**Background**
A car maker feeds its assembly lines from storage racks that people now move with hand trucks. It wants a fleet of low, self-driving carriers. Each drives under a rack, lifts it, takes it along a grid of printed floor codes and sets it down at the line. Aisles are too narrow for a rack to swing.

**Goals**
- Carry 800 kg, rack included, with its centre up to 1.2 m above the floor and up to 100 mm off centre.
- Travel at 1.4 m/s laden, and stop from full speed within 1.5 m.
- Turn on the spot under a lifted rack while the rack keeps its heading; a quarter turn takes at most 3 s.
- Lift or lower in at most 5 s. The load stays up if power or any one belt, chain or cable in the lift fails.
- Work 8 hours on one charge, and recharge within 2 hours.

**Constraints**
- 200 vehicles a year.
- Racks are 1,200 mm square, on four corner legs with 1,000 mm clear between them both ways. The flat underside is 330 mm above the floor, with a code at its centre. Lifted feet must clear the floor by 20 mm.
- The unladen vehicle weighs at most 200 kg.
- It withstands a standing overload of 1,200 kg.
- Indoor concrete floor, dusty, with steps of up to 5 mm.
- It backs onto existing charging stations: two sprung contacts, 52 mm apart and 150 mm above the floor. A clumsy docking can press with 8 kN.
- Detection of people ahead, and the emergency stop, to performance level d.
- Wheels, battery and fuses can be reached without dismantling the lift. The whole vehicle can be hoisted.

# The design

**What the rack dictates**

The rack fixes most of the outside. With its legs 1,000 mm apart both ways, their inner corners lie 707 mm from the centre, and everything that spins must stay inside that. The underside at 330 limits the lowered height, and feet 20 clear of the floor mean a top face that reaches at least 350. I choose 300 lowered and a stroke of 60.

The body is an octagon, 1,150 x 820, because cut corners spin in a smaller circle. With the bumper its farthest point is 632 from the centre.

The codes above and below both want a camera on the spin axis. So the middle of the machine stays open from floor to rack, and the lift and turntable must be built round a hole.

**Grip without crushing the empty machine**

Two driven wheels at mid-length, 740 apart, spin the body about its centre. Steered drive units would do it too, but need two more motors and room to swivel. Casters carry the rest.

The question is how to press the tyres down. My tally is 232 kg for the vehicle, so 1,032 kg laden. The wheels' spring brakes give 2.4 x 20 = 48 Nm each, or 960 N at the floor: 0.93 m/s². Sprung wheels can never press harder than the empty vehicle weighs, 2.28 kN. Even that extreme needs a friction of 0.42 to hold the brakes.

So each drive wheel shares a rocker with the caster ahead of it, pivoted 200 ahead of the axle. Load then presses on the tyres in proportion. The pivots take 69% of a centred load and the tyres 45% of that, about 1.6 kN each with the drive's own weight. The friction needed falls to about 0.3.

The pivots are also the line over which the chassis tips. With the load 100 forward, it holds the tail down with 785 Nm and the chassis adds about 500. Rolling resistance of 2% adds 0.2 m/s² to the brakes, so stopping a load 1.2 m high pulls with 800 x (0.93 + 0.2) x 1.1 = 994 Nm, and the rear casters stay down. Spring brakes of 3.2 Nm would pull with 1,267 Nm and use up the margin. For the same reason the drives brake no harder than the springs. Moving the pivots to 250 ahead would help here, but cut the tyres' share from 31% to 20%.

The rocker is 15 mm S355 plate on a 20 mm pin. Braking with an offset load puts about 5 kN on the pin, nearly all on the inner bush because the caster runs inboard. That is 79 MPa in bending. Rubber pads stop the rocker after 2 degrees each way; a 5 mm step uses less than one.

Each wheel has a 750 W servo gearmotor of 20:1, good for 43 Nm. Rolling at 2% resistance takes about 10 Nm a wheel. At 150 rpm the 200 mm tyre runs 1.57 m/s. From that speed a stop would take 1.64 m, so the drives hold it to 1.4 m/s.

**Lifting round a hole**

A central column would block the cameras. A scissor with 400 mm arms, folded to 60 mm, needs 8.4 x 395/60 = 55 kN at its foot. I take three 25 x 5 ball screws on a radius of 180, linked by belts.

Load, carrier and table weigh about 860 kg, or 8.4 kN. At 90% efficiency the screws need 7.4 Nm together. A 400 W motor through 15:1 gives about 17 Nm, which I limit to 12.5 kN of lift; that just covers the 1,200 kg overload. Loaded screws run back with 6 Nm, and the motor's brake holds 22. Two belts run side by side, and either is meant to hold the load; a switch watches each.

An offset load is unkind to three screws. With it 100 forward, the front screw lifts 5.7 kN, and about 9 kN while braking, when the rear screws are pulled upward slightly. So caps hold the bearings both ways. Three 25 mm posts in bronze bushes take the side loads.

All bearing seats and post pilots are bored in one 40 mm aluminium plate, in one set-up. It stands on three pairs of spherical washers, so that a warped weldment cannot bend it.

**Keeping the rack's heading**

The carrier holds a sealed slewing ring with 150 outer teeth, open in the middle. A 25-tooth pinion on a 40:1 gearmotor turns it at 75°/s with 240 Nm. Even if the rack itself had to turn, 800 kg and 1.2 m square with about 192 kg m², it would reach full speed in roughly 1.05 s; a quarter turn then takes 2.3 s.

The plate is 12 mm aluminium, 1,040 x 740, with a rubber mat. Pinion and guard end 4 mm below it, because it dips when a rack bears on its ends. No cable enters the plate, so it turns without end.

**Frame and hood at 200 a year**

This volume suits laser cutting, folding, welding and milling. The tyre gets a mould, and the bumper's rail an extrusion die. The frame is a 5 mm base plate with 12 x 40 ribs, half-lapped and welded, with the pivot holes reamed in line afterwards. The rear casters stand in tubes that touch both a long rib and the cross rib.

The hood is four folded 1.5 mm steel covers under an aluminium deck. The frame's skirt is open beside each wheel, and the side cover takes the missing piece with it, so a wheel comes off outward.

**Power, eyes and cables**

A 51.2 V, 50 Ah pack sits in the tail. The charging contacts lie 3 mm below the face of an acetal block, on a 50 x 20 steel bar between two posts. With 8 kN spread over the block's width, the bar sees about 210 MPa, and about 250 if they land on the block's middle alone. 6061-T6 is only sure to bear 240, so the bar is of S355, which bears 345 at this thickness and weighs 2 kg more.

A safety scanner looks out of a slot across the nose, above a pressure-sensitive bumper. A two-channel controller brakes and then removes torque. The lower camera looks through a black shroud without a pane, which would gather dust.

Fixed cables between nose and tail run in ducts on the long ribs and over the lift's base. Seven hang in free loops: four to the wheel drives, three to the carrier.

**Putting it together**

Frame first, then rear casters and the drive units, still without their wheels. Each is lowered ahead of its place, slid back under its hook and pinned from outside. The lift is built on the bench and dropped in whole. Carrier, slewing ring, electrics, deck, battery, covers and plate follow. The battery slides straight out at the tail once the cover and charging bar are off. The main and charging fuses are behind the left cover, the fuse block behind the nose cover. Four eyebolts through the plate into the steel ring hoist the vehicle.

**Check against the brief**

- Rack fit: met. 300 high under 330, 830 wide over the buttons between legs 1,000 apart, and a radius of 632 inside 707. Lifted feet: to be tested. They rise 30, but a rack on the plate's ends bends one by about 7, and mat, lift and frame give too. Whether 20 remain must be measured; if not, the stroke must grow. The plate is 1,040 long, so after a turn under the rack it must be lowered and set in line with the body again before the vehicle drives out.
- Payload and its position: to be tested. With the load 1.2 m high and 100 forward, braking pulls with 994 Nm against the 1,285 that hold the tail down, as worked above. Beyond that margin the rockers' pads catch the chassis. The lift's guides under an offset load are to be tested too.
- Speed: met, 1.4 m/s. Stopping: 1.05 m of braking plus 0.28 m for a 0.2 s reaction, met where the tyres grip. With the load 100 aft they need a friction of about 0.38, to be tested on a dusty floor.
- Quarter turn: to be tested. The turntable does it in 2.3 s, but swinging laden casters round may take 77 Nm at each wheel, an estimate, against a peak of 100. It wants a dry floor: that is a friction of 0.48 at 1.6 kN a tyre, and about 0.6 with the load aft. If dust denies it, the casters must swivel more easily.
- Lift time: met, 4 s at 15 mm/s. Holding: met by the brake, 22 Nm against 6; a lone belt pulls with 6/0.032 = 190 N, to be checked against its rating.
- Eight hours: to be tested; 2,560 Wh allows 320 W on average. Laden travel takes 283 W at the floor, before losses and electronics, so nonstop it would miss. The buyer must say how much of a shift that is, or the pack must grow. Recharge: 50 Ah at 30 A is 1.7 h, to be tested with the taper at the end.
- Mass: missed, 232 kg against 200. Steel frame, lift, turntable and plate make 140 kg of it. Nothing cheap saves 32 kg, and an edge at the tail will add about 1: does the buyer accept about 235?
- Overload: to be tested. I estimate 125 MPa in the frame at rated load, 150 in one corner, so up to 190 and 225 at 1,200 kg. S355 bears 355, S235 only 235, too slim a margin over an estimate: if that corner is of S235, it must become S355.
- Steps of 5 mm: to be tested. From rest, the front casters need about 2 kN to climb one: the drives' whole peak, and a friction of about 0.6. So the vehicle mustn't stop against one. The chassis still stands on four points, so a step under one rear caster twists the frame, by an estimated 110 MPa in the tail's sill. With the load 100 aft, that caster could briefly carry 4.5 kN, where one for 400 kg is rated for 3.9. So all four are specified for 460 kg. They can't be larger than 75 mm, because the tail's skirt is only 3 mm from the rear ones' cups; whether such casters are sold must be checked.
- Docking: to be tested. The contacts match the stations', 52 apart and 150 up. At worst the bar sees about 250 MPa of the 345 it bears.
- Performance level d: scanner and controller are rated for it; the whole chain is to be validated. Safe docking is missed: nothing senses people behind, so reversing is for docking at a crawl, and a crawl can still crush a leg against the station. The tail needs a pressure-sensitive edge, which must come off before the battery; the model that follows doesn't have it. Whether the stations leave it room below their contacts, and whether a crawl stops within its give, must be worked out first.
- Service: met, as told above. Hoisting: met; two of the M10 eyebolts alone would take 116 kg each, and DIN 580 allows 170 at 45 degrees.

**Still to do**

1. Ask the buyer for the stations' shape, and design the tail edge to it. The vehicle isn't released without that edge.
2. Find a maker of the 460 kg casters; the vehicle isn't released without them either.
3. Ask the buyer about the weight, and how much of a shift is laden travel; a first vehicle needn't wait for the answers.

design.py (build123d, millimetres) builds the pieces and their assembly, and ends with product, the parts list, where each made piece names the folder of its shop programs. Its other words: bodies: what moves as one, the first standing still; joins: how the copies of a body hold; joints: a tree, each at 0 in the pose drawn; stops: copies that meet at the end of a range; couples: gears, screws, belts and cables; rolls: how it runs on the floor; cables: drawn only; order: each copy with the way it comes from, and how far; show: about six seconds of the product at work; along: threaded on before the wire is fixed; carries: the load of its use; yearly: how many are made in a year; spec: the ratings, loads, sizes and flows of such a product; drives: what moves each axis; tools: tool points with their payload; tolerances: datums, sizes and fits that matter, by piece. Part 1 of 4:

FILE: design.py
"""Under-rack lifting AGV for 800 kg: differential drive on rockers, three-screw lift, hollow turntable. The nose points to -x."""
from collections import namedtuple
from functools import cache
from math import acos, asin, atan2, cos, degrees, hypot, pi, radians, sin, tan

from build123d import *


# ---------------------------------------------------------------- hood and deck
HALF_L, HALF_W, SIDE_X, NOSE_Y = 575, 410, 445, 160  # the octagon
COVER_T, COVER_R, COVER_Z, HOOD_Z = 1.5, 1.5, 40, 272
FLANGE_W, FLANGE_ROOT, FLANGE_HOLE = 22, 5, 13
RETURN_AT, RETURN_W, RETURN_Z = 281, 14, (62, 262)  # the end covers' upright flanges
SIDE_SCREW_X, SIDE_SCREW_Z, NOSE_SCREW_ALONG = (-290, 0, 290), 49, 210
TAIL_SCREW_ALONG = 68  # beside the battery's way out
DECK_T, DECK_INSET = 2, 3
DECK_CLEAR, CORNER_SCREW_X, CORNER_SCREW_ALONG = 8, 428, 250  # the covers' corner screws lie outside the plate's swing
BEARER_X, BEARER_L, BEARER_W, BEARER_H = 440, 690, 15, 20  # they carry the deck, and a foot that steps on it
BEARER_Z = HOOD_Z - BEARER_H
LAMP_Z, LAMP_W, LAMP_H, LAMP_SCREW, LAMP_FIX, LAMP_DEPTH = 228, 96, 20, 102, 54, 18
NOSE_LAMP_ALONG, TAIL_LAMP_ALONG = 141, 160  # along the facet, from the end wall
DISPLAY_AT, DISPLAY_W, DISPLAY_H, DISPLAY_SCREW = (-325, 122), 88, 84, (66, 33)
START_AT, RESET_AT, RELEASE_AT, BUTTON_HOLE = (-325, 218), (256, 235), (256, 92), 22.3  # IEC 60947-5-1 panel holes
POCKET_AT, POCKET_W, POCKET_H, POCKET_DEPTH, POCKET_SCREW = (351, 190), 84, 110, 40, (66, 45)
STOP_Y, KEY_Y = 22, -26
RECESS_X, RECESS_Z, RECESS_END, LINER_Y = 528, (78, 130), 85, 240
SLIT_X, SLIT_W, SLIT_L, NOTCH_W, NOTCH_Z, LIP_Z = 557, 10, 280, 50, 68, 47
SCANNER_X, SCANNER_HEAD, SCANNER_GAP = 532, 62, 88
SCANNER_TOP, SCANNER_W, SCANNER_H, SCANNER_BODY, SCANNER_FIX, SCANNER_FOOT = 188, 80, 95, 55, (22, 28), ((8, 60), (24, 60))
NUMBER_W, NUMBER_H, NUMBER_T, NUMBER_Z = 160, 112, 1, 193
ANTENNA_W, ANTENNA_H, ANTENNA_Z, ANTENNA_CLEAR = 70, 20, 216, 15  # sends through the number plate
BUMPER_Z, BUMPER_H, BUMPER_DEPTH, BUMPER_END, RAIL_DEPTH, RAIL_WALL, EDGE_CAP = 33, 26, 38, 180, 12, 2, (2, 6)
RAIL_SCREW_Y, RAIL_SCREW_ALONG, RAIL_SCREW_Z, RAIL_BARB = 80, 130, 35, (2, 0.8)
CHARGE_Z, CHARGE_W, CHARGE_H, CHARGE_T, CHARGE_X, CHARGE_SCREW = 150, 130, 56, 35, 542, 56
ANTENNA_WINDOW, CHARGE_WINDOW = (ANTENNA_W + 2 * ANTENNA_CLEAR, ANTENNA_H + 2 * ANTENNA_CLEAR), (CHARGE_W + 4, CHARGE_H + 4)
REFLECTOR_W, REFLECTOR_H, REFLECTOR_T, REFLECTOR_Z = 174, 84, 0.5, 225
CONTACT_W, CONTACT_H, CONTACT_T, CONTACT_Y, CONTACT_SEAT = 40, 30, 10, 26, 13  # sunk by 3, so that nothing flat can bridge them
LUG_W, LUG_T, LUG_L, LUG_BARREL, LUG_ROOM = 12, 2, 30, (8.5, 14), (16, 14)  # tubular lug for 16 mm2 and its groove
CONTACT_SLEEVE, BLOCK_SLEEVE = (10, 6.4, CHARGE_T - CONTACT_SEAT - LUG_ROOM[1]), (8, 5.3, 30)  # the screws clamp metal, not acetal
BAR_L, BAR_H, BAR_T, BAR_END, BAR_FIX, TAIL_POST = 444, 50, 20, (20, 10), 15, (40, 22)
BAR_X = CHARGE_X - BAR_T
BRACKET_T, BRACKET_R = 2, 2  # small folded brackets
STOUT_T, STOUT_R = 3, 3  # stout folded brackets

# ---------------------------------------------------------------- frame
BASE_Z, BASE_T, SKIRT_T, SKIRT_H, SKIRT_R, END_PLAY = 25, 5, 3, 35, (40, 6), 1
FLOOR = BASE_Z + BASE_T
RIB_T, RIB_H, RIB_Y, RIB_X, RIB_END, RIB_PLAY = 12, 40, 212, 320, 530, 0.5
RIB_TOP = FLOOR + RIB_H
BEAM_X, BEAM_T, BEAM_L, SEAT_L, SEAT_W, SEAT_T, TRAY_FIX_X = -236, 15, 2 * RIB_Y - RIB_T, 48, 22, 12, (-360, -480)
WELL_R, BELLY_T, BELLY_LAP, BELLY_FIX = 38, 2, 16, 9
SHROUD_MOUTH, SHROUD_NECK, SHROUD_HOLE, SHROUD_T, SHROUD_LAP, SHROUD_TOP, COLLAR_T, COLLAR_GRIP = 170, 104, 80, 1, 12, 127, 10, 1.5
WHEEL_GAP_L, WHEEL_GAP_Y, SKIRT_GAP, TONGUE_L, TONGUE_H, GUARD_PLAY, BAY_WINDOW = 180, 305, 200, 8, 14, 1, (150, 340)
CUP_D, CUP_WALL, CUP_TOP, LID_T, CASTER_FIX = 159, 4.5, 100, 10, 36
CASTER_X, CASTER_Y = RIB_X + (RIB_T + CUP_D) / 2, RIB_Y + (RIB_T + CUP_D) / 2
FRONT_CASTER_X, FRONT_CASTER_Y, CASTER_WELL = -396, 303, 158
CASTER_D, CASTER_TRAIL, CASTER_PLATE, CASTER_SHOULDER = 75, 30, 6, 6
OUTRIGGER_X, OUTRIGGER_H, OUTRIGGER_T = (-250, -SKIRT_GAP / 2), 30, 5
STOP_RIB_T, HOOK_W, HOOK_R, STOP_SEAT_W, STOP_SEAT_T = 8, 22, 4, 20, 5
STANCHION_W, POST_THREAD, DECK_ARM_X, DECK_ARM_W, DECK_ARM_T, DECK_ARM_THREAD = 12, 14, -120, 16, 8, 8

# ---------------------------------------------------------------- drive units
WHEEL_D, WHEEL_W, WHEEL_Y, TYRE_T = 200, 50, 370, 8
AXLE_Z = WHEEL_D / 2
RIM_T, RIDGE_H, RIDGE_W, WEB_Z, HUB_SPIGOT, HUB_PCD, WEB_HOLE, WEB_PCD = 8, 2, 14, (11, 21), 32, 50, 25, 116
# Each rocker joins a drive wheel to the caster ahead of it, so that the tyres carry a third of the weight, empty or laden.
ROCKER_Y, ROCKER_T, PIVOT_X, ROCK, ROCKER_UNDER, CASTER_SEAT_W = 323, 15, -200, 2, -33, 96
MOTOR_TILT, DRIVE_PILOT, DRIVE_PCD = 15, 90, 112
PIN_D, PIN_L, PIVOT_BUSH, PIVOT_FLANGE, PIVOT_PLAY = 20, 90, (23, 21.5), (30, 1.5), 0.5  # wrapped bushes to ISO 3547
PIVOT_BOSS_D, PIVOT_BOSS_L, PIVOT_SPIGOT, PIVOT_LUG_T = 40, 60, 36, 8
KEEPER_L, KEEPER_W, KEEPER_T, KEEPER_FIX, KEEPER_BITE, KEEPER_SLOT = 60, 20, 5, 18, 4, (20.4, 6)  # DIN 15058
PAD_T, PAD_L, PAD_X, PAD_GAP, ROCKER_TAIL = 8, 30, (SKIRT_GAP + STOP_RIB_T) / 2, 11, (-23, 2)  # rubber under and on the rocker's tail
PAD_Z = (AXLE_Z + ROCKER_TAIL[0] - PAD_T, AXLE_Z + ROCKER_TAIL[1])
STOP_SEAT_Z = (PAD_Z[0] - PAD_GAP - STOP_SEAT_T, PAD_Z[1] + PAD_T + PAD_GAP)

# ---------------------------------------------------------------- lift
STROKE, LEAD, LIFT_R, LIFT_BASE_T, LIFT_MOTOR_X, MOTOR_STEP = 60, 5, 180, 40, 272, (238, 23)
LIFT_Z = RIB_TOP + LIFT_BASE_T
LIFT_MOTOR_Z = LIFT_Z - MOTOR_STEP[1]
BALL_WASHER = (21, 10.5, 6.5)  # DIN 6319: the base stands on three pairs, so that the welded frame cannot warp it
EAR_Z = RIB_TOP + SEAT_T + BALL_WASHER[2]
BOSS_D, BOSS_PCD, BOSS_PILOT, CAMERA_HOLE = 86, 74, 54, 110
BEARING_D, BEARING_W, BEARING_BORE, BEARING_SEAT, CAP_T, CAP_BORE = 47, 14, 20, 27.8, 5, 41  # a pair of 7204, which stands 0.2 proud: the cap bears on the outer rings
BEARING_Z = LIFT_Z - BEARING_SEAT
CAP_Z = BEARING_Z + 2 * BEARING_W
SCREW_D, SCREW_TOP, NUT_Z, NUT_D, NUT_FLANGE, NUT_FLANGE_T, NUT_L, NUT_PCD = 25, 243, 126, 40, 62, 10, 51, 51  # DIN 69051
POST_D, POST_SPIGOT, POST_SEAT, GUIDE_D, GUIDE_L, PEDESTAL_FLANGE, STOP_D, STOP_T, BUFFER_T = 25, 20, 6, 32, 60, 10, 38, 8, 3
POST_FLOAT, BUSH_PRESS = 0.4, 0.04  # the first post locates the carrier; the other two find their place in their bushes before they are tightened
TUBE_FLAT, POST_REST = 26, 24  # until the carrier is on, each post stands on the floor of its pedestal's pilot, 2 below its place
PULLEY_TEETH, PULLEY_W, BELT_PITCH, BELT_W, BELT_T, BELT_CORD, BELTS_APART = 40, 38, 5, 15, 1.75, 0.57, 18  # HTD 5M; either belt alone holds the load
PULLEY_R = PULLEY_TEETH * BELT_PITCH / (2 * pi) - BELT_CORD
IDLER_D, IDLER_AT, IDLER_TRAVEL = 40, (205, 60), 12  # for a belt of 1350; the slots take up 9 more or less
IDLER_STUD, IDLER_SLOT, IDLER_EDGE, TENSIONER_Z, TENSIONER_L = 10, 10.4, 95, 80, 45
# Keyed shaft ends, DIN 6885, and the gearboxes' faces
ShaftEnd = namedtuple("ShaftEnd", "d shoulder hub key key_length key_seat keyway_to screw recess")
Gearbox = namedtuple("Gearbox", "flange corner pilot pcd screw shaft housing length reach")
LIFT_END, TURN_END = ShaftEnd(16, 19, 28, 5, 25, 3, 10.3, 6, 28), ShaftEnd(22, 5, 40, 6, 36, 3.5, 13.8, 8, 34)
LIFT_BOX, TURN_BOX = Gearbox(62, 5, 50, 70, 5, 20, 62, 106, 195), Gearbox(90, 12, 80, 100, 6, 30, 80, 112, 203)
PULLEY_TOP = LIFT_MOTOR_Z - LIFT_END.shoulder
BELT_SWITCH_Y, BELT_SWITCH_AT, BELT_BRACKET_Y, BELT_BRACKET_FIX = 42, ((-12, 44), (12, 56)), 62, (26, 38)
SWITCH_X, SWITCH_GAP, SWITCH_FOOT = -133, 2, (-113, 12)

# ---------------------------------------------------------------- turntable
PLATE_L, PLATE_W, PLATE_R, PLATE_T, PLATE_Z, OPENING_D, PLATE_PCD = 1040, 740, 150, 12, 285, 224, 408
MAT_T, MAT_INSET, MAT_HOLES = 3, 2, (24, 26)
CARRIER_Z, CARRIER_T, CARRIER_R, CARRIER_BORE, LOBE_R = 230, 20, 236, 250, 60
RING_Z, RING_H, RING_BORE, RACE_D, RING_PCD = CARRIER_Z + CARRIER_T, 30, 322, 375, 342
MODULE, RING_TEETH, PINION_TEETH, BACKLASH, PINION_HUB = 3, 150, 25, 0.15, 18
PINION_X = -MODULE * (RING_TEETH + PINION_TEETH) / 2
PLATE_CLEAR = 4  # over pinion and guard: the plate bends under a rack that rests on its ends
GUARD_T, GUARD_Z, GUARD_ANGLES = 1.5, (205, PLATE_Z - PLATE_CLEAR), (10, 70, 130)
HOME_R, HOME_ANGLE = 140, 210
TOWER_TOP, TOWER_W, TOWER_Y, TOWER_FOOT, CAMERA_W, CAMERA_H, CAMERA_R, CAMERA_FIX = 200, 110, 62, (35, 82), 70, 65, 6, 42

# ---------------------------------------------------------------- electrics
BATTERY_L, BATTERY_W, BATTERY_H, BATTERY_BOSS, BATTERY_FIX, BATTERY_PLUG = 190, 390, 200, 4, 170, (53, 162)
RUNNER_L, RUNNER_W, RUNNER_T, RUNNER_FIX, RUNNER_SINK = 180, 20, 10, (70, 183), 0.5
BATTERY_X, BATTERY_Z, HANDLE_Y = BAR_X - BATTERY_BOSS - BATTERY_L / 2, FLOOR + BRACKET_T + RUNNER_T, 132
SILL_Z, SILL_ALONG, SILL_R = BATTERY_Z - 1, 50, 8  # the tail skirt is cut down, so that the battery slides straight out
TRAY_T, TRAY_R, TRAY_X, TRAY_Y, PANEL_X, PANEL_TOP = 5, 7, -515, 221, -335, 242
TRAY_Z = RIB_TOP + TRAY_T
SERVO_Y, SERVO_Z, SERVO_FIX = (-144, -48, 48, 144), 164, 68
ROW_X, RAIL_Y, RAIL_L, RAIL_FIX, FUSES_Y, SAFETY_Y, RADIO_Y = -448, -123, 156, 70, -164, -104, -64
COMPUTER_Y, COMPUTER_FIX = 16, 58
BOARD_Y, BOARD_L, BOARD_W, BOARD_T, BOARD_R, BOARD_FIX, SPACER_H = 140, 110, 120, 1.6, 3, (50, 55), 10
MAIN_FUSE_AT, CHARGE_FUSE_AT, FUSE_FIX, CONTACTOR_AT, CONTACTOR_FIX = (196, -312), (248, -348), 44, (264, -264), 33
CONVERTER_AT, CONVERTER_FIX = (236, 300), 62
Module, MODULE_FOOT = namedtuple("Module", "x y length width height"), 7
PRECHARGE, SERVICE_SOCKET = Module(148, -272, 40, 56, 30), Module(148, -360, 40, 36, 60)
CHOPPER, BRAKE_DIODES = Module(160, 308, 64, 128, 46), Module(292, 288, 24, 56, 28)
CHARGE_CONTACTORS, VOLTAGE_RELAY = [(0, -50), (0, 50)], Module(-54, 0, 24, 36, 40)  # on the lid of the left caster cup
DUCT_X, DUCT_L, DUCT_W, DUCT_H, DUCT_WALL, DUCT_FIX = -80, 280, 20, 80, 1.5, 100
PANEL_EDGE, CLIP_Z = 194, (188, 152)
MOUNT_W, MOUNT_T, TURN_TIES, HOME_TIE, BUMPER_TIE = 19, 4, ((-292, 40), (-268, 40)), (-20, 180), (-536, 0)
LOOP_BEND, TURN_LOOP_Z, HOME_LOOP_Z, HOME_LOOP_RISE = 30, 38, 164, (-0.6, 0, 0.8)  # the loops to the carrier hang so low that they are still slack at full stroke
DRIVE_BOWS = {1: ((-290, 245, 184), (0, 1, 0)), -1: ((-294, 223, 166), (1, 3, 2))}  # middle and heading of a wheel's motor and encoder loop

EDGE_BREAK = 0.3  # on the cut edges of plate, deck, covers, skirts and floor, where a hand meets them
FIT = 0.03  # comes off every spigot
DOWEL_PRESS = 0.02  # the hole that keeps a dowel is reamed so much under
PITCH = {3: 0.5, 4: 0.7, 5: 0.8, 6: 1, 8: 1.25, 10: 1.5, 12: 1.75}
CLEAR = {3: 3.4, 4: 4.5, 5: 5.5, 6: 6.6, 8: 9, 10: 11}
CLINCH_HOLE, CLINCH_BODY = {4: 5.4, 5: 6.4}, {4: 7.9, 5: 8.7}
ORIGIN = [(0, 0)]


# ================================================================ outlines, patterns and holes
def polar(radius, angle):
    return radius * cos(radians(angle)), radius * sin(radians(angle))


def circle_of(diameter, count, first=0, centre=(0, 0)):
    return [(centre[0] + x, centre[1] + y) for x, y in (polar(diameter / 2, first + 360 * k / count) for k in range(count))]


def corners(x, y):
    return [(x, y), (-x, y), (-x, -y), (x, -y)]


def mirrored(points):
    """The points, then their images across x = 0 in reverse order."""
    return [*points, *[(-p[0], *p[1:]) for p in reversed(points)]]


def both_sides(points):
    """The points, then their images across y = 0 in reverse order."""
    return [*points, *[(p[0], -p[1], *p[2:]) for p in reversed(points)]]


def around(centres, pattern):
    return [(x + u, y + v) for x, y in centres for u, v in pattern]


def path_of(points, closed=False):
    """Lines through (x, y) or (x, y, corner radius)."""
    spots, steps = [Vector(*p[:2]) for p in points], []
    for k, (point, here) in enumerate(zip(points, spots)):
        if len(point) < 3:
            steps.append((here,))
            continue
        back, on = (spots[k - 1] - here).normalized(), (spots[(k + 1) % len(spots)] - here).normalized()
        half = radians(back.get_angle(on)) / 2
        steps.append((here + back * (point[2] / tan(half)), here + (back + on).normalized() * (point[2] / sin(half) - point[2]), here + on * (point[2] / tan(half))))
    edges = []
    for step, following in zip(steps, steps[1:] + steps[:closed]):
        edges += [Edge.make_three_point_arc(*step)] if len(step) == 3 else []
        edges += [Edge.make_line(step[-1], following[0])]
    return Wire(edges)


def outline(points):
    face = Face(path_of(points, closed=True))
    return face if face.normal_at().Z > 0 else -face


def band(points, thickness):
    """The section of folded sheet about its middle line; a third number is the inside radius of a bend."""
    spots = [Vector(*p[:2]) for p in points]
    normals = [Vector(0, 0, 1).cross(b - a).normalized() for a, b in zip(spots, spots[1:])]
    faces = []
    for side in (1, -1):
        faces.append([])
        for point, here, m, n in zip(points, spots, normals[:1] + normals, normals + normals[-1:]):
            at = here + (m + n) * (side * thickness / 2 / (1 + m.dot(n)))
            faces[-1].append((at.X, at.Y, *[r + thickness * (m.cross(n).Z * side < 0) for r in point[2:]]))
    return outline(faces[0] + faces[1][::-1])


def hat(half, height, reach, thickness, radius):
    """Two feet on y = 0 out to reach, and a bridge whose inside is 2 x half wide and height high."""
    t = thickness / 2
    return band(mirrored([(reach, t), (half + t, t, radius), (half + t, height + t, radius)]), thickness)


def wrapped(circles):
    """What a taut band round the circles (x, y, r) encloses, anticlockwise; a negative r presses from outside."""
    ways = [atan2(v - y, u - x) - asin((s - r) / hypot(u - x, v - y)) for (x, y, r), (u, v, s) in zip(circles, circles[1:] + circles[:1])]
    touch = lambda circle, way: Vector(circle[0] + circle[2] * sin(way), circle[1] - circle[2] * cos(way))
    edges = []
    for k, circle in enumerate(circles):
        hand = 1 if circle[2] > 0 else -1
        turn = hand * ((hand * (ways[k] - ways[k - 1])) % (2 * pi))
        edges += [Edge.make_three_point_arc(*[touch(circle, ways[k - 1] + turn * f) for f in (0, 0.5, 1)]),
                  Edge.make_line(touch(circle, ways[k]), touch(circles[(k + 1) % len(circles)], ways[k]))]
    return Face(Wire(edges))


def dowel_slot(d, at):
    """Clocks the piece on its second dowel, and leaves the distance to the first one free."""
    return wrapped([(at[0] * (1 + s / hypot(*at)), at[1] * (1 + s / hypot(*at)), d / 2) for s in SIDES])


def spur_gear(teeth):
    """Involute teeth of 20 degrees, one of them on +x."""
    pitch = MODULE * teeth / 2
    base, tip, root = pitch * cos(radians(20)), pitch + MODULE, pitch - 1.25 * MODULE
    involute = lambda r: tan(acos(base / r)) - acos(base / r)
    half = lambda r: degrees((pi * MODULE / 2 - BACKLASH) / (2 * pitch) + involute(pitch) - involute(r))
    foot, edges = pitch - 0.72 * MODULE, []
    for k in range(teeth):
        at = lambda r, angle: Vector(*polar(r, 360 * k / teeth + angle))
        heel = half(foot) + degrees(0.3 * MODULE / root)
        for s in (-1, 1):
            edges += [Edge.make_three_point_arc(*[at(r, s * half(r)) for r in (foot, pitch + 0.2 * MODULE, tip)]),
                      Edge.make_three_point_arc(at(foot, s * half(foot)), at(root + 0.18 * MODULE, s * (half(foot) + degrees(0.09 * MODULE / root))), at(root, s * heel))]
        edges += [Edge.make_three_point_arc(at(tip, -half(tip)), at(tip, 0), at(tip, half(tip))),
                  Edge.make_three_point_arc(at(root, heel), at(root, 180 / teeth), at(root, 360 / teeth - heel))]
    return Face(Wire(edges))


def holes(points, diameter, top, depth, plane=Plane.XY):
    with Locations([plane * Pos(x, y, top) for x, y in points]):
        Cylinder(diameter / 2, depth, align=(Align.CENTER, Align.CENTER, Align.MAX), mode=Mode.SUBTRACT)


def blind_threads(points, size, top, depth, plane=Plane.XY):
    """Tapped so deep, drilled three pitches deeper."""
    holes(points, size, top, depth, plane)
    holes(points, round(size - PITCH[size], 1), top, depth + 3 * PITCH[size], plane)


def studs(points, diameter, bottom, height, plane=Plane.XY):
    with Locations([plane * Pos(x, y, bottom) for x, y in points]):
        Cylinder(diameter / 2, height, align=(Align.CENTER, Align.CENTER, Align.MIN))


def slab(length, width, bottom, height, radius=0, at=(0, 0), plane=Plane.XY, mode=Mode.ADD):
    shape = outline([(at[0] + x, at[1] + y, *[radius] * (radius > 0)) for x, y in corners(length / 2, width / 2)])
    extrude(plane.offset(bottom) * shape, height, dir=plane.z_dir, mode=mode)


def turned(profile, mode=Mode.ADD):
    """A body of revolution about z from (radius, z)."""
    revolve(Plane.XZ * outline(profile), Axis.Z, mode=mode)


UNDER = Plane.XY.rotated((180, 0, 0))  # for holes from below; y runs the other way
FACET_L = hypot(HALF_L - SIDE_X, HALF_W - NOSE_Y)
FACET_N = ((HALF_W - NOSE_Y) / FACET_L, (HALF_L - SIDE_X) / FACET_L)


def on_facet(inset, x=None, y=None):
    """The point with that x or y on the slanted wall, moved in by inset."""
    reach = HALF_L * FACET_N[0] + NOSE_Y * FACET_N[1] - inset
    return (x, (reach - x * FACET_N[0]) / FACET_N[1]) if y is None else ((reach - y * FACET_N[1]) / FACET_N[0], y)


def along_facet(inset, distance):
    return HALF_L - distance * FACET_N[1] - inset * FACET_N[0], NOSE_Y + distance * FACET_N[0] - inset * FACET_N[1]


def nose_corner(inset):
    return on_facet(inset, x=HALF_L - inset)


def side_corner(inset):
    return on_facet(inset, y=HALF_W - inset)


def wall(x, y, z, nx, ny):
    """A frame on an upright face: z outward, y up."""
    return Plane((x, y, z), x_dir=(-ny, nx, 0), z_dir=(nx, ny, 0))


def facet(sx, sy, z, distance=FACET_L / 2, inset=0):
    x, y = along_facet(inset, distance)
    return wall(sx * x, sy * y, z, sx * FACET_N[0], sy * FACET_N[1])


def side_wall(side, x, z):
    return wall(x, side * HALF_W, z, 0, side)


def skirt_corner(inset):
    """The hood's facets seat on the frame, and its end walls stand clear of it."""
    return on_facet(inset, x=HALF_L - END_PLAY - inset)


def feet_of(unit):
    return [(unit.x, unit.y + s * (unit.width / 2 + MODULE_FOOT)) for s in SIDES]


SIDES = (-1, 1)  # left, right
SKIRT_IN, SKIRT_END = COVER_T + SKIRT_T, HALF_L - COVER_T - END_PLAY
REAR_CASTERS, FRONT_CASTERS = both_sides([(CASTER_X, -CASTER_Y)]), both_sides([(FRONT_CASTER_X, -FRONT_CASTER_Y)])
CASTERS = REAR_CASTERS + FRONT_CASTERS
JACKS, POSTS = circle_of(2 * LIFT_R, 3, 180), circle_of(2 * LIFT_R, 3)
IDLERS = both_sides([IDLER_AT])
BOSS_HOLES = circle_of(BOSS_PCD, 4, 45)
NUT_HOLES, TUBE_HOLES = both_sides([polar(NUT_PCD / 2, angle) for angle in (45, 90, 135)]), circle_of(NUT_PCD, 4, 45)
DRIVE_HOLES, HUB_HOLES, WEB_HOLES = circle_of(DRIVE_PCD, 4, 45), circle_of(HUB_PCD, 8), circle_of(WEB_PCD, 6)
RING_HOLES, RING_DOWELS = circle_of(RING_PCD, 12, 15), circle_of(RING_PCD, 2, 90)
PLATE_HOLES = [*circle_of(PLATE_PCD, 4, 30), *circle_of(PLATE_PCD, 4, 60)]
PLATE_DOWELS = circle_of(PLATE_PCD, 2, 45)  # under the mat
HOIST_HOLES = circle_of(PLATE_PCD, 4)  # the robot is hoisted with its covers on, by four eyebolts M10 x 30 that go through the plate into the steel ring
HOME = polar(HOME_R, HOME_ANGLE)
LIFT_FIX = [*both_sides([(LIFT_R / 2, -RIB_Y)]), (BEAM_X, 0)]
DUCT_HOLES = [(DUCT_X + s * DUCT_FIX, 0) for s in SIDES]
TOWER_DOWELS, SWITCH_HOLES = both_sides([(0, TOWER_FOOT[1])]), both_sides([SWITCH_FOOT])
DECK_HOLES, DECK_ARMS, STANCHIONS = mirrored([(HALF_L - FLANGE_HOLE, 0)]), both_sides([(0, FLANGE_HOLE - HALF_W)]), corners(BEARER_X, -RIB_Y)
SIDE_CORNERS, END_CORNERS = corners(CORNER_SCREW_X, HALF_W - FLANGE_HOLE), corners(*along_facet(FLANGE_HOLE, CORNER_SCREW_ALONG))
RIM_HOLES = DECK_ARMS + SIDE_CORNERS + END_CORNERS
TRAY_FIX = both_sides([(x, RIB_Y) for x in TRAY_FIX_X])
RAIL_HOLES = [(ROW_X, RAIL_Y + s * RAIL_FIX) for s in SIDES]
COMPUTER_HOLES = [(ROW_X + s * COMPUTER_FIX, COMPUTER_Y) for s in SIDES]
BOARD_HOLES = [(ROW_X + x, BOARD_Y + y) for x, y in corners(*BOARD_FIX)]
PANEL = wall(PANEL_X, 0, SERVO_Z, -1, 0)
SERVO_HOLES = [(-y, s * SERVO_FIX) for y in SERVO_Y for s in SIDES]
CONTACTOR_FEET = mirrored([(CONTACTOR_FIX, 0)])
POWER_HOLES = [*around([MAIN_FUSE_AT, CHARGE_FUSE_AT], both_sides([(0, FUSE_FIX)])), *around([CONTACTOR_AT], CONTACTOR_FEET), *around([CONVERTER_AT], both_sides([(0, CONVERTER_FIX)])),
               *[foot for unit in (PRECHARGE, SERVICE_SOCKET, CHOPPER, BRAKE_DIODES) for foot in feet_of(unit)]]
LID_HOLES = around(CHARGE_CONTACTORS, CONTACTOR_FEET) + feet_of(VOLTAGE_RELAY)
RUNNER_HOLES = around([(BATTERY_X, 0)], corners(*RUNNER_FIX))
BELT_BRACKET_FEET = [(LIFT_MOTOR_X + x, BELT_BRACKET_Y + y) for x, y in mirrored([BELT_BRACKET_FIX])]
GUARD_SEATS = [wall(*polar(CARRIER_R, s * a), CARRIER_T / 2, *polar(1, s * a)) for s in SIDES for a in GUARD_ANGLES]
NOSE = Rot(0, 0, 180)  # pieces of the nose are drawn facing +x


def rail_seats(sx, sy):
    return [wall(sx * SKIRT_END, sy * RAIL_SCREW_Y, RAIL_SCREW_Z, sx, 0), facet(sx, sy, RAIL_SCREW_Z, RAIL_SCREW_ALONG, COVER_T)]


RAIL_SEATS = rail_seats(1, 1) + rail_seats(1, -1)


# ================================================================ frame: one MIG weldment
def frame_corners(inset):
    return [(*skirt_corner(inset), SKIRT_R[0]), (*side_corner(inset), SKIRT_R[1])]


def belt_well(grown=0):
    """The opening by which the lift's belt and pulleys are changed from below."""
    return wrapped([(x, y, WELL_R + grown) for x, y in ((LIFT_MOTOR_X, 0), JACKS[2], JACKS[0], JACKS[1])])


BELLY_HOLES = [tuple(edge @ share)[:2] for edge in belt_well(BELLY_FIX).edges().filter_by(GeomType.LINE) for share in (0.1, 0.9)]


def make_base_plate():
    quarter = [*frame_corners(SKIRT_IN), (WHEEL_GAP_L / 2, HALF_W - SKIRT_IN), (WHEEL_GAP_L / 2, WHEEL_GAP_Y, 40)]
    with BuildPart() as plate:
        with BuildSketch():
            add(outline(both_sides(mirrored(quarter))))
            add(belt_well(), mode=Mode.SUBTRACT)
        extrude(amount=BASE_T)
        holes(REAR_CASTERS, CUP_D - 2 * CUP_WALL, BASE_T, BASE_T)
        holes(FRONT_CASTERS, CASTER_WELL, BASE_T, BASE_T)
        slab(*BAY_WINDOW, 0, BASE_T, 30, (BATTERY_X, 0), mode=Mode.SUBTRACT)  # the battery tray closes it
        holes(BELLY_HOLES, 4, BASE_T, BASE_T)
        holes(POWER_HOLES + RUNNER_HOLES + BELT_BRACKET_FEET, 5, BASE_T, BASE_T)
    return plate.part


LONG_RIB_HOLES = DUCT_HOLES + [(x, 0) for x in TRAY_FIX_X]
RIB_THREAD = 16
BAY_Y = (RIB_Y + RIB_T / 2, HALF_W - SKIRT_IN)  # from a long rib to the skirt


def make_long_rib():
    with BuildPart() as rib:
        with BuildSketch(Plane.XZ):
            add(outline([(RIB_END, 0), (RIB_END, RIB_H), (RIB_H / 2 - RIB_END, RIB_H), (-RIB_END, RIB_H / 2), (-RIB_END, 0)]))
            with Locations((RIB_X + RIB_PLAY / 2, RIB_H)):
                Rectangle(RIB_T + RIB_PLAY, RIB_H + RIB_PLAY, mode=Mode.SUBTRACT)  # half lap, located on its inner flank
        extrude(amount=RIB_T / 2, both=True)
        blind_threads(LONG_RIB_HOLES, 6, RIB_H, RIB_THREAD)
    return rib.part


def make_cross_rib():
    end = BAY_Y[1]
    with BuildPart() as rib:
        with BuildSketch(Plane.XZ):
            add(outline(mirrored([(end, 0), (end, RIB_H / 2), (end - RIB_H / 2, RIB_H)])))
            with Locations(mirrored([(RIB_Y + RIB_PLAY / 2, 0)])):
                Rectangle(RIB_T + RIB_PLAY, RIB_H + RIB_PLAY, mode=Mode.SUBTRACT)  # half laps, located on their inner flanks
        extrude(amount=RIB_T / 2, both=True)
    return rib.part


def make_cross_beam():  # ties the two outriggers together, and carries the front of the lift
    with BuildPart() as beam:
        slab(BEAM_T, BEAM_L, 0, RIB_H)
    return beam.part


def make_lift_seat():
    with BuildPart() as seat:
        slab(SEAT_L, SEAT_W, 0, SEAT_T, 2)
        holes(ORIGIN, 10, SEAT_T, SEAT_T)
    return seat.part


def make_outrigger():  # makes a closed box with the base plate; the skirt's notch vents it
    t, (front, back) = OUTRIGGER_T / 2, OUTRIGGER_X
    with BuildPart() as channel:
        with BuildSketch(Plane.XZ):
            add(band([(front + t, 0), (front + t, OUTRIGGER_H - t, OUTRIGGER_T), (back - t, OUTRIGGER_H - t, OUTRIGGER_T), (back - t, 0)], OUTRIGGER_T))
        extrude(amount=(BAY_Y[1] - BAY_Y[0]) / 2, both=True)
    return channel.part


KEEPER_AT = (0, KEEPER_BITE - (PIN_D + KEEPER_W) / 2)
KEEPER_HOLES = mirrored([(KEEPER_FIX, KEEPER_AT[1])])


def make_pivot_lug():
    foot, half = FLOOR + OUTRIGGER_H - AXLE_Z, PIVOT_X - OUTRIGGER_X[0] - 2 * OUTRIGGER_T
    with BuildPart() as lug:
        with BuildSketch():
            add(outline(mirrored([(half, foot), (26, 24, 20)])))
        extrude(amount=PIVOT_LUG_T)
        holes(ORIGIN, PIN_D, PIVOT_LUG_T, PIVOT_LUG_T)  # reamed in line after welding
        holes(KEEPER_HOLES, 8, PIVOT_LUG_T, PIVOT_LUG_T)
    return lug.part


ROCKER_STOPS = [(PAD_X, s * (ROCKER_Y + ROCKER_T / 2)) for s in SIDES]


def make_stop_rib():  # its hook reaches over the rocker's tail
    (root, end), tip = BAY_Y, ROCKER_STOPS[1][1] + STOP_SEAT_W / 2
    throat, low, high = tip - STOP_SEAT_W - HOOK_R - 1, STOP_SEAT_Z[0] - FLOOR, STOP_SEAT_Z[1] + STOP_SEAT_T - FLOOR
    with BuildPart() as rib:
        with BuildSketch(Plane.YZ):
            add(outline([(root, 0), (end, 0), (end, low), (throat, low, HOOK_R), (throat, high, HOOK_R), (tip, high), (tip, high + HOOK_W, 12),
                         (throat - HOOK_W, high + HOOK_W, 20), (throat - HOOK_W, RIB_H - 6, 10), (root, RIB_H - 6)]))
        extrude(amount=STOP_RIB_T / 2, both=True)
    return rib.part


def make_stop_seat():
    with BuildPart() as seat:
        slab(PAD_L, STOP_SEAT_W, 0, STOP_SEAT_T, 2)
    return seat.part


STANCHION_H = BEARER_Z - RIB_TOP


def make_stanchion():  # stands on a long rib, under a deck bearer
    with BuildPart() as bar:
        slab(STANCHION_W, STANCHION_W, 0, STANCHION_H)
        blind_threads(ORIGIN, 6, STANCHION_H, POST_THREAD)
    return bar.part


def make_deck_arm():  # reaches over a wheel, and holds the deck's edge while the side cover is off
    half, foot, top = DECK_ARM_W / 2, FLOOR + OUTRIGGER_H - HOOD_Z, -2 * COVER_T
    with BuildPart() as arm:
        with BuildSketch(Plane.XZ):
            add(outline([(DECK_ARM_X - half, foot), (DECK_ARM_X + half, foot), (DECK_ARM_X + half, top - DECK_ARM_W, 12), (half, top - DECK_ARM_W, 4),
                         (half, 0), (-half, 0), (-half, top), (DECK_ARM_X - half, top, 20)]))
        extrude(amount=DECK_ARM_T / 2, both=True)
        blind_threads(ORIGIN, 4, 0, DECK_ARM_THREAD)
    return arm.part


TAIL_POST_SEATS = [wall(0, 0, CHARGE_Z + s * BAR_FIX - RIB_TOP, 1, 0) for s in SIDES]


def make_tail_post():  # stands on a long rib, behind an end of the charge bracket
    (foot, head), height = TAIL_POST, CHARGE_Z + BAR_H / 2 - RIB_TOP
    with BuildPart() as post:
        with BuildSketch(Plane.XZ):
            add(outline([(0, 0), (0, height), (-head, height, 6), (-foot, 0)]))
        extrude(amount=RIB_T / 2, both=True)
        for seat in TAIL_POST_SEATS:
            blind_threads(ORIGIN, 6, 0, POST_THREAD, seat)
    return post.part


def facet_seats(along, inset=COVER_T):
    return [facet(1, s, SIDE_SCREW_Z, along, inset) for s in SIDES]


HOOD_SEATS = [wall(SIDE_SCREW_X[-1], s * (HALF_W - COVER_T), SIDE_SCREW_Z, 0, s) for s in SIDES]
NOSE_SKIRT_SEATS, TAIL_SKIRT_SEATS = HOOD_SEATS + facet_seats(NOSE_SCREW_ALONG) + RAIL_SEATS, HOOD_SEATS + facet_seats(TAIL_SCREW_ALONG)
SKIRT_MIDDLE = BASE_Z + SKIRT_H / 2


def end_skirt(seats, sill=False):
    """Open beside the wheels, which come off outward."""
    middle = COVER_T + SKIRT_T / 2
    with BuildPart() as skirt:
        with BuildSketch(Plane.XY.offset(BASE_Z)):
            add(band(both_sides([(SKIRT_GAP / 2, HALF_W - middle), *frame_corners(middle)[::-1]]), SKIRT_T))
        extrude(amount=SKIRT_H)
        slab(SKIRT_GAP + 2 * TONGUE_L, 2 * HALF_W, SKIRT_MIDDLE - TONGUE_H / 2, TONGUE_H, mode=Mode.SUBTRACT)
        if sill:
            round_the_nose(SILL_ALONG, 4 * SKIRT_T, SILL_Z, RIB_TOP, Mode.SUBTRACT, 2 * SKIRT_T)
            fillet(skirt.edges().filter_by_position(Axis.Z, SILL_Z - 0.1, SILL_Z + 0.1).group_by(Axis.X)[0], SILL_R)
        for seat in seats:
            holes(ORIGIN, CLINCH_HOLE[5], 0, SKIRT_T, seat)
    return skirt.part


def make_nose_skirt():
    return end_skirt(NOSE_SKIRT_SEATS)


def make_tail_skirt():
    return end_skirt(TAIL_SKIRT_SEATS, sill=True)


def make_wheel_guard():  # continues the skirt past a wheel, and comes off with the side cover
    end, tongue = SKIRT_GAP / 2 - GUARD_PLAY, TONGUE_H / 2 - GUARD_PLAY
    with BuildPart() as guard:
        with BuildSketch():
            add(outline(mirrored(both_sides([(end, SKIRT_H / 2), (end, tongue), (end + TONGUE_L, tongue)]))))
        extrude(amount=SKIRT_T)
        holes([(0, SIDE_SCREW_Z - SKIRT_MIDDLE)], CLINCH_HOLE[5], SKIRT_T, SKIRT_T)
    return guard.part


def make_caster_cup():
    with BuildPart() as cup:
        with BuildSketch():
            Circle(CUP_D / 2)
            Circle(CUP_D / 2 - CUP_WALL, mode=Mode.SUBTRACT)
        extrude(amount=CUP_TOP - FLOOR)
    return cup.part


def make_caster_lid():
    with BuildPart() as lid:
        studs(ORIGIN, CUP_D - CUP_WALL, 0, LID_T)
        holes(corners(CASTER_FIX, CASTER_FIX), 8, LID_T, LID_T)
        holes(LID_HOLES, 5, LID_T, LID_T)
    return lid.part


def make_battery_tray():  # its lips guide the battery
    half, t = (BATTERY_W + BRACKET_T) / 2 + 1, BRACKET_T / 2
    with BuildPart() as tray:
        with BuildSketch(Plane.YZ):
            add(band(mirrored([(half, 25), (half, t, BRACKET_R)]), BRACKET_T))
        extrude(amount=RUNNER_L / 2, both=True)
        holes(corners(*RUNNER_FIX), CLEAR[6], BRACKET_T, BRACKET_T)
    return tray.part


RUNNER_SCREWS, RUNNER_HEAD = mirrored([(RUNNER_FIX[0], 0)]), 11.2 + 2 * RUNNER_SINK  # ISO 10642 M5


def make_battery_runner():
    with BuildPart() as runner:
        slab(RUNNER_L, RUNNER_W, 0, RUNNER_T)
        with Locations([(x, y, RUNNER_T) for x, y in RUNNER_SCREWS]):
            CounterSinkHole(CLEAR[5] / 2, RUNNER_HEAD / 2, counter_sink_angle=90)
    return runner.part


CHARGE_HOLES, BAR_HOLES, BATTERY_HOLES = mirrored([(CHARGE_SCREW, 0)]), corners(RIB_Y, BAR_FIX), mirrored([(BATTERY_FIX, 0)])
BATTERY_HOLE = 8  # wide, so that the battery stays on its runners


def make_charge_bracket():
    end_l, end_t = BAR_END
    with BuildPart() as bracket:
        slab(BAR_L, BAR_H, 0, BAR_T)
        for at in mirrored([(BAR_L / 2, 0)]):
            slab(2 * end_l, BAR_H, end_t, BAR_T - end_t, at=at, mode=Mode.SUBTRACT)  # room for the tail cover's facets
        holes(BAR_HOLES, CLEAR[6], end_t, end_t)
        holes(BATTERY_HOLES, BATTERY_HOLE, BAR_T, BAR_T)
        holes(CHARGE_HOLES, 5, BAR_T, BAR_T)
    return bracket.part


def make_belly_cover():
    with BuildPart() as cover:
        with BuildSketch():
            add(belt_well(BELLY_LAP))
            Circle(SHROUD_MOUTH / 2, mode=Mode.SUBTRACT)
        extrude(amount=BELLY_T)
        holes(BELLY_HOLES, CLEAR[4], BELLY_T, BELLY_T)
    return cover.part


SHROUD_H = SHROUD_TOP - SHROUD_T - BASE_Z
SHROUD_LINE = [(r, z - SHROUD_T / 2, *bend) for r, z, *bend in (
    (SHROUD_HOLE / 2, 0), (SHROUD_NECK / 2 - 1, 0, 3), (SHROUD_NECK / 2, SHROUD_TOP - RIB_TOP + 1, 10), (SHROUD_MOUTH / 2, SHROUD_H, 3), (SHROUD_MOUTH / 2 + SHROUD_LAP, SHROUD_H))]


def make_camera_shroud():  # shuts the lower camera's view off from the belts; it is open to the floor, so that there is no pane to gather dust or mirror the light
    with BuildPart() as shroud:
        with BuildSketch(Plane.XZ):
            add(band(SHROUD_LINE, SHROUD_T))
        revolve(axis=Axis.Z)
    return shroud.part


COLLAR_HOLE = [(*corner, CAMERA_R - COLLAR_GRIP) for corner in corners(*[CAMERA_W / 2 - COLLAR_GRIP] * 2)]


def make_shroud_collar():  # grips the camera's nose
    with BuildPart() as collar:
        with BuildSketch():
            Circle(SHROUD_NECK / 2)
            add(outline(COLLAR_HOLE), mode=Mode.SUBTRACT)
        extrude(amount=COLLAR_T)
    return collar.part


# ================================================================ drive units but for the tyres
RIM_R = WHEEL_D / 2 - TYRE_T
DISH_R = RIM_R - RIM_T
WHEEL_RIM = [(RIM_R, WHEEL_W / 2), (RIM_R, RIDGE_W / 2), (RIM_R + RIDGE_H, RIDGE_W / 2 - RIDGE_H)]  # the ridge keys the tyre sideways
WHEEL_INBOARD = [(DISH_R, -WHEEL_W / 2), (DISH_R, WEB_Z[0], 1), (HUB_SPIGOT / 2 + 0.5, WEB_Z[0]), (HUB_SPIGOT / 2, WEB_Z[0] + 0.5), (HUB_SPIGOT / 2, WEB_Z[1])]
WHEEL_OUTBOARD = [(DISH_R, WHEEL_W / 2), (DISH_R - WHEEL_W / 2 + WEB_Z[1], WEB_Z[1])]


def make_wheel_centre():
    with BuildPart() as wheel:
        turned([*WHEEL_INBOARD, *WHEEL_OUTBOARD[::-1], *both_sides(WHEEL_RIM)])
        holes(HUB_HOLES, CLEAR[6], WHEEL_W / 2, WHEEL_W)
        holes(WEB_HOLES, WEB_HOLE, WHEEL_W / 2, WHEEL_W)
    return wheel.part


def make_tyre():
    with BuildPart() as tyre:
        turned(both_sides([*WHEEL_RIM[::-1], (WHEEL_D / 2, WHEEL_W / 2 - 1, 4)]))
    return tyre.part


ROCKER_HOLES = circle_of(DRIVE_PCD, 4, 45 - MOTOR_TILT)
ARM_UNDER, ARM_END, TAIL_END = CUP_TOP + LID_T - AXLE_Z, FRONT_CASTER_X - 30, PAD_X + PAD_L / 2 + 2
ROCKER_PROFILE = [(ARM_END, ARM_UNDER), (FRONT_CASTER_X + 60, ARM_UNDER, 30), (-255, ROCKER_UNDER, 30), (-75, ROCKER_UNDER, 30), (-36, -62, 30), (42, -62, 30),
                  (76, ROCKER_TAIL[0], 20), (TAIL_END, ROCKER_TAIL[0], 2), (TAIL_END, ROCKER_TAIL[1], 2), (76, ROCKER_TAIL[1], 20),
                  (42, 62, 30), (-42, 62, 30), (-85, 32, 40), (-335, 46, 80), (ARM_END, ARM_UNDER + 14, 6)]


def make_rocker():
    with BuildPart() as rocker:
        with BuildSketch():
            add(outline(ROCKER_PROFILE))
        extrude(amount=ROCKER_T)
        holes(ORIGIN, DRIVE_PILOT, ROCKER_T, ROCKER_T)
        holes(ROCKER_HOLES, CLEAR[8], ROCKER_T, ROCKER_T)
        holes([(PIVOT_X, 0)], PIVOT_SPIGOT, ROCKER_T, ROCKER_T)
    return rocker.part


BOSS_NECK = PIVOT_SPIGOT / 2 - 0.05
PIVOT_BOSS = [(BOSS_NECK - 0.5, 0), (BOSS_NECK, 0.5), (BOSS_NECK, ROCKER_T), (PIVOT_BOSS_D / 2, ROCKER_T), (PIVOT_BOSS_D / 2, PIVOT_BOSS_L)]

PIVOT_BORE = [(PIVOT_BUSH[0] / 2 + 0.5, 0), (PIVOT_BUSH[0] / 2, 0.5), (PIVOT_BUSH[0] / 2, PIVOT_BOSS_L - 0.5), (PIVOT_BUSH[0] / 2 + 0.5, PIVOT_BOSS_L)]


def make_rocker_boss():
    with BuildPart() as boss:
        turned([*PIVOT_BOSS, *PIVOT_BORE[::-1]])  # reamed after welding
    return boss.part


def make_caster_seat():
    with BuildPart() as seat:
        slab(CASTER_SEAT_W, CASTER_SEAT_W, 0, LID_T, 12)
        holes(corners(CASTER_FIX, CASTER_FIX), 8, LID_T, LID_T)
    return seat.part


LUGS_APART = PIVOT_BOSS_L + 2 * (PIVOT_FLANGE[1] + PIVOT_PLAY)
PIN_Y = ROCKER_Y + (PIVOT_BOSS_L - LUGS_APART) / 2 - PIVOT_LUG_T
KEEPER_Z, PIN_R = LUGS_APART + 2 * PIVOT_LUG_T, (PIN_D - FIT) / 2
PIN_PROFILE = [(0, 0), (PIN_R - 1, 0), (PIN_R, 1), (PIN_R, PIN_L - 1), (PIN_R - 1, PIN_L), (0, PIN_L)]
END_THREAD = 18


def make_pivot_pin():
    with BuildPart() as pin:
        turned(PIN_PROFILE)
        slab(KEEPER_L, KEEPER_SLOT[0], KEEPER_Z + (KEEPER_T - KEEPER_SLOT[1]) / 2, KEEPER_SLOT[1], at=KEEPER_AT, mode=Mode.SUBTRACT)
        blind_threads(ORIGIN, 6, PIN_L, END_THREAD)  # to draw it out
    return pin.part


def shaft_profile(diameter, length, spigot, spigot_length):
    """A ground rod with a spigot below z = 0."""
    r, s = diameter / 2, (spigot - FIT) / 2
    return [(0, -spigot_length), (s - 0.5, -spigot_length), (s, 0.5 - spigot_length), (s, 0), (r - 0.5, 0), (r, 0.5), (r, length - 1), (r - 1, length), (0, length)]


def ring(outside, inside, height):
    with BuildPart() as part:
        with BuildSketch():
            Circle(outside / 2)
            Circle(inside / 2, mode=Mode.SUBTRACT)
        extrude(amount=height)
    return part.part


PAD_OUTLINE = [(*corner, 2) for corner in corners(PAD_L / 2, ROCKER_T / 2)]


def make_bump_pad():
    with BuildPart() as pad:
        with BuildSketch():
            add(outline(PAD_OUTLINE))
        extrude(amount=PAD_T)
    return pad.part


# ================================================================ lift
LIFT_MOTOR_HOLES, TURN_MOTOR_HOLES = circle_of(LIFT_BOX.pcd, 4, 45, (LIFT_MOTOR_X, 0)), circle_of(TURN_BOX.pcd, 4, 45, (PINION_X, 0))
SINK = {5: (10, 6), 6: (11, 7), 8: (15, 9), 10: (22, 10)}  # counterbores: diameter, depth
BASE_FRONT, BASE_SIDE, BASE_BACK, EAR_END = -LIFT_R - BOSS_D / 2, 199, LIFT_MOTOR_X + 36, 14
LIFT_BASE_PROFILE = both_sides([(BEAM_X - EAR_END, 24, 12), (-122, BASE_SIDE, 40), (60, BASE_SIDE, 12), (72, RIB_Y + EAR_END, 12), (112, RIB_Y + EAR_END, 12),
                                (180, IDLER_EDGE, 20), (230, IDLER_EDGE, 12), (246, 40, 12), (BASE_BACK, 40, 12)])
IDLER_SLOTS = [wrapped([(x, y + s * IDLER_TRAVEL / 2, IDLER_SLOT / 2) for s in SIDES]) for x, y in IDLERS]
TENSIONER_SEATS = [wall(IDLER_AT[0], -s * IDLER_EDGE, TENSIONER_Z - RIB_TOP, 0, -s) for s in SIDES]
TENSIONER_THREAD, BASE_THREAD = IDLER_EDGE - IDLER_AT[1] - IDLER_TRAVEL / 2, 18


def make_lift_base():
    through, under_ear = (LIFT_BASE_T, LIFT_BASE_T), EAR_Z - RIB_TOP
    with BuildPart() as plate:
        with BuildSketch():
            add(outline(LIFT_BASE_PROFILE))
            Circle(CAMERA_HOLE / 2, mode=Mode.SUBTRACT)
            add(IDLER_SLOTS, mode=Mode.SUBTRACT)
        extrude(amount=LIFT_BASE_T)
        slab(100, 200, LIFT_MOTOR_Z - RIB_TOP, MOTOR_STEP[1], at=(MOTOR_STEP[0] + 50, 0), mode=Mode.SUBTRACT)
        slab(100, 200, 0, under_ear, at=(BASE_FRONT - 50, 0), mode=Mode.SUBTRACT)
        for side in SIDES:
            slab(200, 100, 0, under_ear, at=(LIFT_R / 2, side * (BASE_SIDE + 50)), mode=Mode.SUBTRACT)
        holes(JACKS, CAP_BORE, *through)
        holes(JACKS, BEARING_D, LIFT_BASE_T, BEARING_SEAT)
        holes(POSTS, BOSS_PILOT, LIFT_BASE_T, POST_REST)
        holes(POSTS, CLEAR[5], *through)  # vents
        blind_threads(around(JACKS + POSTS, BOSS_HOLES), 6, LIFT_BASE_T, BASE_THREAD)
        holes([(LIFT_MOTOR_X, 0)], LIFT_BOX.pilot, *through)
        holes(LIFT_MOTOR_HOLES, CLEAR[5], *through)
        holes(LIFT_MOTOR_HOLES, SINK[5][0], 0, SINK[5][1], UNDER)
        holes(LIFT_FIX, CLEAR[10] + 1, *through)
        holes(LIFT_FIX, SINK[10][0], LIFT_BASE_T, SINK[10][1])
        blind_threads(corners(*TOWER_FOOT) + SWITCH_HOLES, 5, LIFT_BASE_T, BASE_THREAD)
        holes(TOWER_DOWELS, 5 - DOWEL_PRESS, *through)
        for seat in TENSIONER_SEATS:
            holes(ORIGIN, 6, 0, TENSIONER_THREAD, seat)
    return plate.part


def boss_spigot(length):
    pilot = (BOSS_PILOT - FIT) / 2
    return [(pilot - 1, -length), (pilot, 1 - length), (pilot, 0), (BOSS_D / 2, 0)]


def make_bearing_cap():
    with BuildPart() as cap:
        with BuildSketch():
            Circle(BOSS_D / 2 + 1)
            Circle(CAP_BORE / 2, mode=Mode.SUBTRACT)
        extrude(amount=CAP_T)
        holes(BOSS_HOLES, CLEAR[6], CAP_T, CAP_T)
    return cap.part


TUBE_Z = NUT_Z + NUT_FLANGE_T
TUBE_L, TUBE_THREAD = CARRIER_Z - TUBE_Z, 14
TUBE_BORE = [(NUT_D / 2 + 0.5, 0), (NUT_D / 2, 0.5), (NUT_D / 2, TUBE_L)]


def make_push_tube():
    with BuildPart() as tube:
        turned([*TUBE_BORE, (NUT_FLANGE / 2, TUBE_L), (NUT_FLANGE / 2, 0)])
        split(bisect_by=Plane.YZ.offset(TUBE_FLAT), keep=Keep.BOTTOM)  # the upper limit switch senses only the nut's flange
        blind_threads(TUBE_HOLES, 6, TUBE_L, TUBE_THREAD)
        blind_threads(NUT_HOLES, 6, 0, TUBE_THREAD, UNDER)
    return tube.part


PEDESTAL_H, PEDESTAL_D, PEDESTAL_SPIGOT = CARRIER_Z - BUFFER_T - LIFT_Z, 50, 8
POST_L = BUFFER_T + GUIDE_L + STROKE + BUFFER_T
PEDESTAL_COLUMN = [(PEDESTAL_D / 2 - 1, PEDESTAL_H), (PEDESTAL_D / 2, PEDESTAL_H - 1), (PEDESTAL_D / 2, PEDESTAL_FLANGE, 4), (BOSS_D / 2, PEDESTAL_FLANGE)]
PEDESTAL_SEAT = [(GUIDE_D / 2 + 0.5, PEDESTAL_H), (GUIDE_D / 2, PEDESTAL_H - 0.5), (GUIDE_D / 2, PEDESTAL_H - GUIDE_L)]
PEDESTAL_ROOM = [(STOP_D / 2 + 1, -PEDESTAL_SPIGOT), (STOP_D / 2 + 1, PEDESTAL_H - GUIDE_L)]


def make_pedestal():
    with BuildPart() as pedestal:
        turned([*boss_spigot(PEDESTAL_SPIGOT), *PEDESTAL_COLUMN[::-1], *PEDESTAL_SEAT, *PEDESTAL_ROOM[::-1]])
        holes(BOSS_HOLES, CLEAR[6], PEDESTAL_FLANGE, PEDESTAL_FLANGE)
    return pedestal.part


POST_PROFILE = shaft_profile(POST_D, POST_L, POST_SPIGOT, POST_SEAT - 1)


def make_guide_post():
    with BuildPart() as post:
        turned(POST_PROFILE)
        blind_threads(ORIGIN, 8, POST_L, END_THREAD)
        blind_threads(ORIGIN, 8, POST_SEAT - 1, END_THREAD, UNDER)
    return post.part


def make_stop_disc():
    return ring(STOP_D, CLEAR[8], STOP_T)


BUFFER_RING = (STOP_D, POST_D + 0.5)


def make_lift_buffer():
    return ring(*BUFFER_RING, BUFFER_T)


SWITCH_Z = [NUT_Z + NUT_FLANGE_T / 2 + rise for rise in (0, STROKE)]


def make_switch_bracket():
    t = STOUT_T / 2
    with BuildPart() as bracket:
        with BuildSketch(Plane.XZ):
            add(band([(32, t), (t, t, STOUT_R), (t, SWITCH_Z[1] - LIFT_Z + 16)], STOUT_T))
        extrude(amount=22, both=True)
        holes([(x - SWITCH_X, y) for x, y in SWITCH_HOLES], CLEAR[5], STOUT_T, STOUT_T)
        holes([(0, z - LIFT_Z) for z in SWITCH_Z], 12, STOUT_T, STOUT_T, wall(0, 0, 0, 1, 0))  # M12 x 1
    return bracket.part


def make_belt_switch_bracket():
    t = STOUT_T / 2
    with BuildPart() as bracket:
        with BuildSketch(Plane.YZ):
            add(band([(BELT_BRACKET_FIX[1] + 10, t), (t, t, STOUT_R), (t, RIB_H - 2)], STOUT_T))
        extrude(amount=BELT_BRACKET_FIX[0] + 8, both=True)
        holes(mirrored([BELT_BRACKET_FIX]), CLEAR[5], STOUT_T, STOUT_T)
        holes([(x, z - FLOOR) for x, z in BELT_SWITCH_AT], 12, 0, STOUT_T, Plane.XZ)  # M12 x 1
    return bracket.part


TOWER_H = TOWER_TOP - LIFT_Z
CAMERA_HOLES = circle_of(2 * CAMERA_FIX, 4)


def make_camera_bracket():
    with BuildPart() as bracket:
        with BuildSketch(Plane.YZ):
            add(hat(TOWER_Y, TOWER_H - STOUT_T, TOWER_FOOT[1] + 12, STOUT_T, STOUT_R))
        extrude(amount=TOWER_W / 2, both=True)
        holes(corners(*TOWER_FOOT), CLEAR[5], STOUT_T, STOUT_T)
        holes(TOWER_DOWELS[:1], 5, STOUT_T, STOUT_T)
        extrude(dowel_slot(5.1, TOWER_DOWELS[1]), STOUT_T, dir=(0, 0, 1), mode=Mode.SUBTRACT)
        holes(CAMERA_HOLES, CLINCH_HOLE[4], TOWER_H, STOUT_T)
    return bracket.part


# ================================================================ turntable
def carrier_outline(grown=0):
    return wrapped([(0, 0, CARRIER_R + grown), (PINION_X, 0, LOBE_R + grown)])


GUARD_THREAD = 10
CARRIER_SINKS = ((6, around(JACKS, TUBE_HOLES) + TURN_MOTOR_HOLES), (8, POSTS))


def make_carrier():
    through = (CARRIER_T, CARRIER_T)
    with BuildPart() as carrier:
        with BuildSketch():
            add(carrier_outline())
            Circle(CARRIER_BORE / 2, mode=Mode.SUBTRACT)
        extrude(amount=CARRIER_T)
        holes(JACKS, SCREW_D + 5, *through)
        holes([(PINION_X, 0)], TURN_BOX.pilot, *through)
        for size, points in CARRIER_SINKS:
            holes(points, CLEAR[size], *through)
            holes(points, SINK[size][0], CARRIER_T, SINK[size][1])
        holes(POSTS[:1], POST_SPIGOT, 0, POST_SEAT, UNDER)
        holes(POSTS[1:], POST_SPIGOT + POST_FLOAT, 0, POST_SEAT, UNDER)
        holes(RING_HOLES + RING_DOWELS[:1], 8, *through)
        extrude(dowel_slot(8, RING_DOWELS[1]), CARRIER_T, dir=(0, 0, 1), mode=Mode.SUBTRACT)
        holes([HOME], 12, *through)  # M12 x 1
        for seat in GUARD_SEATS:
            blind_threads(ORIGIN, 4, 0, GUARD_THREAD, seat)
    return carrier.part
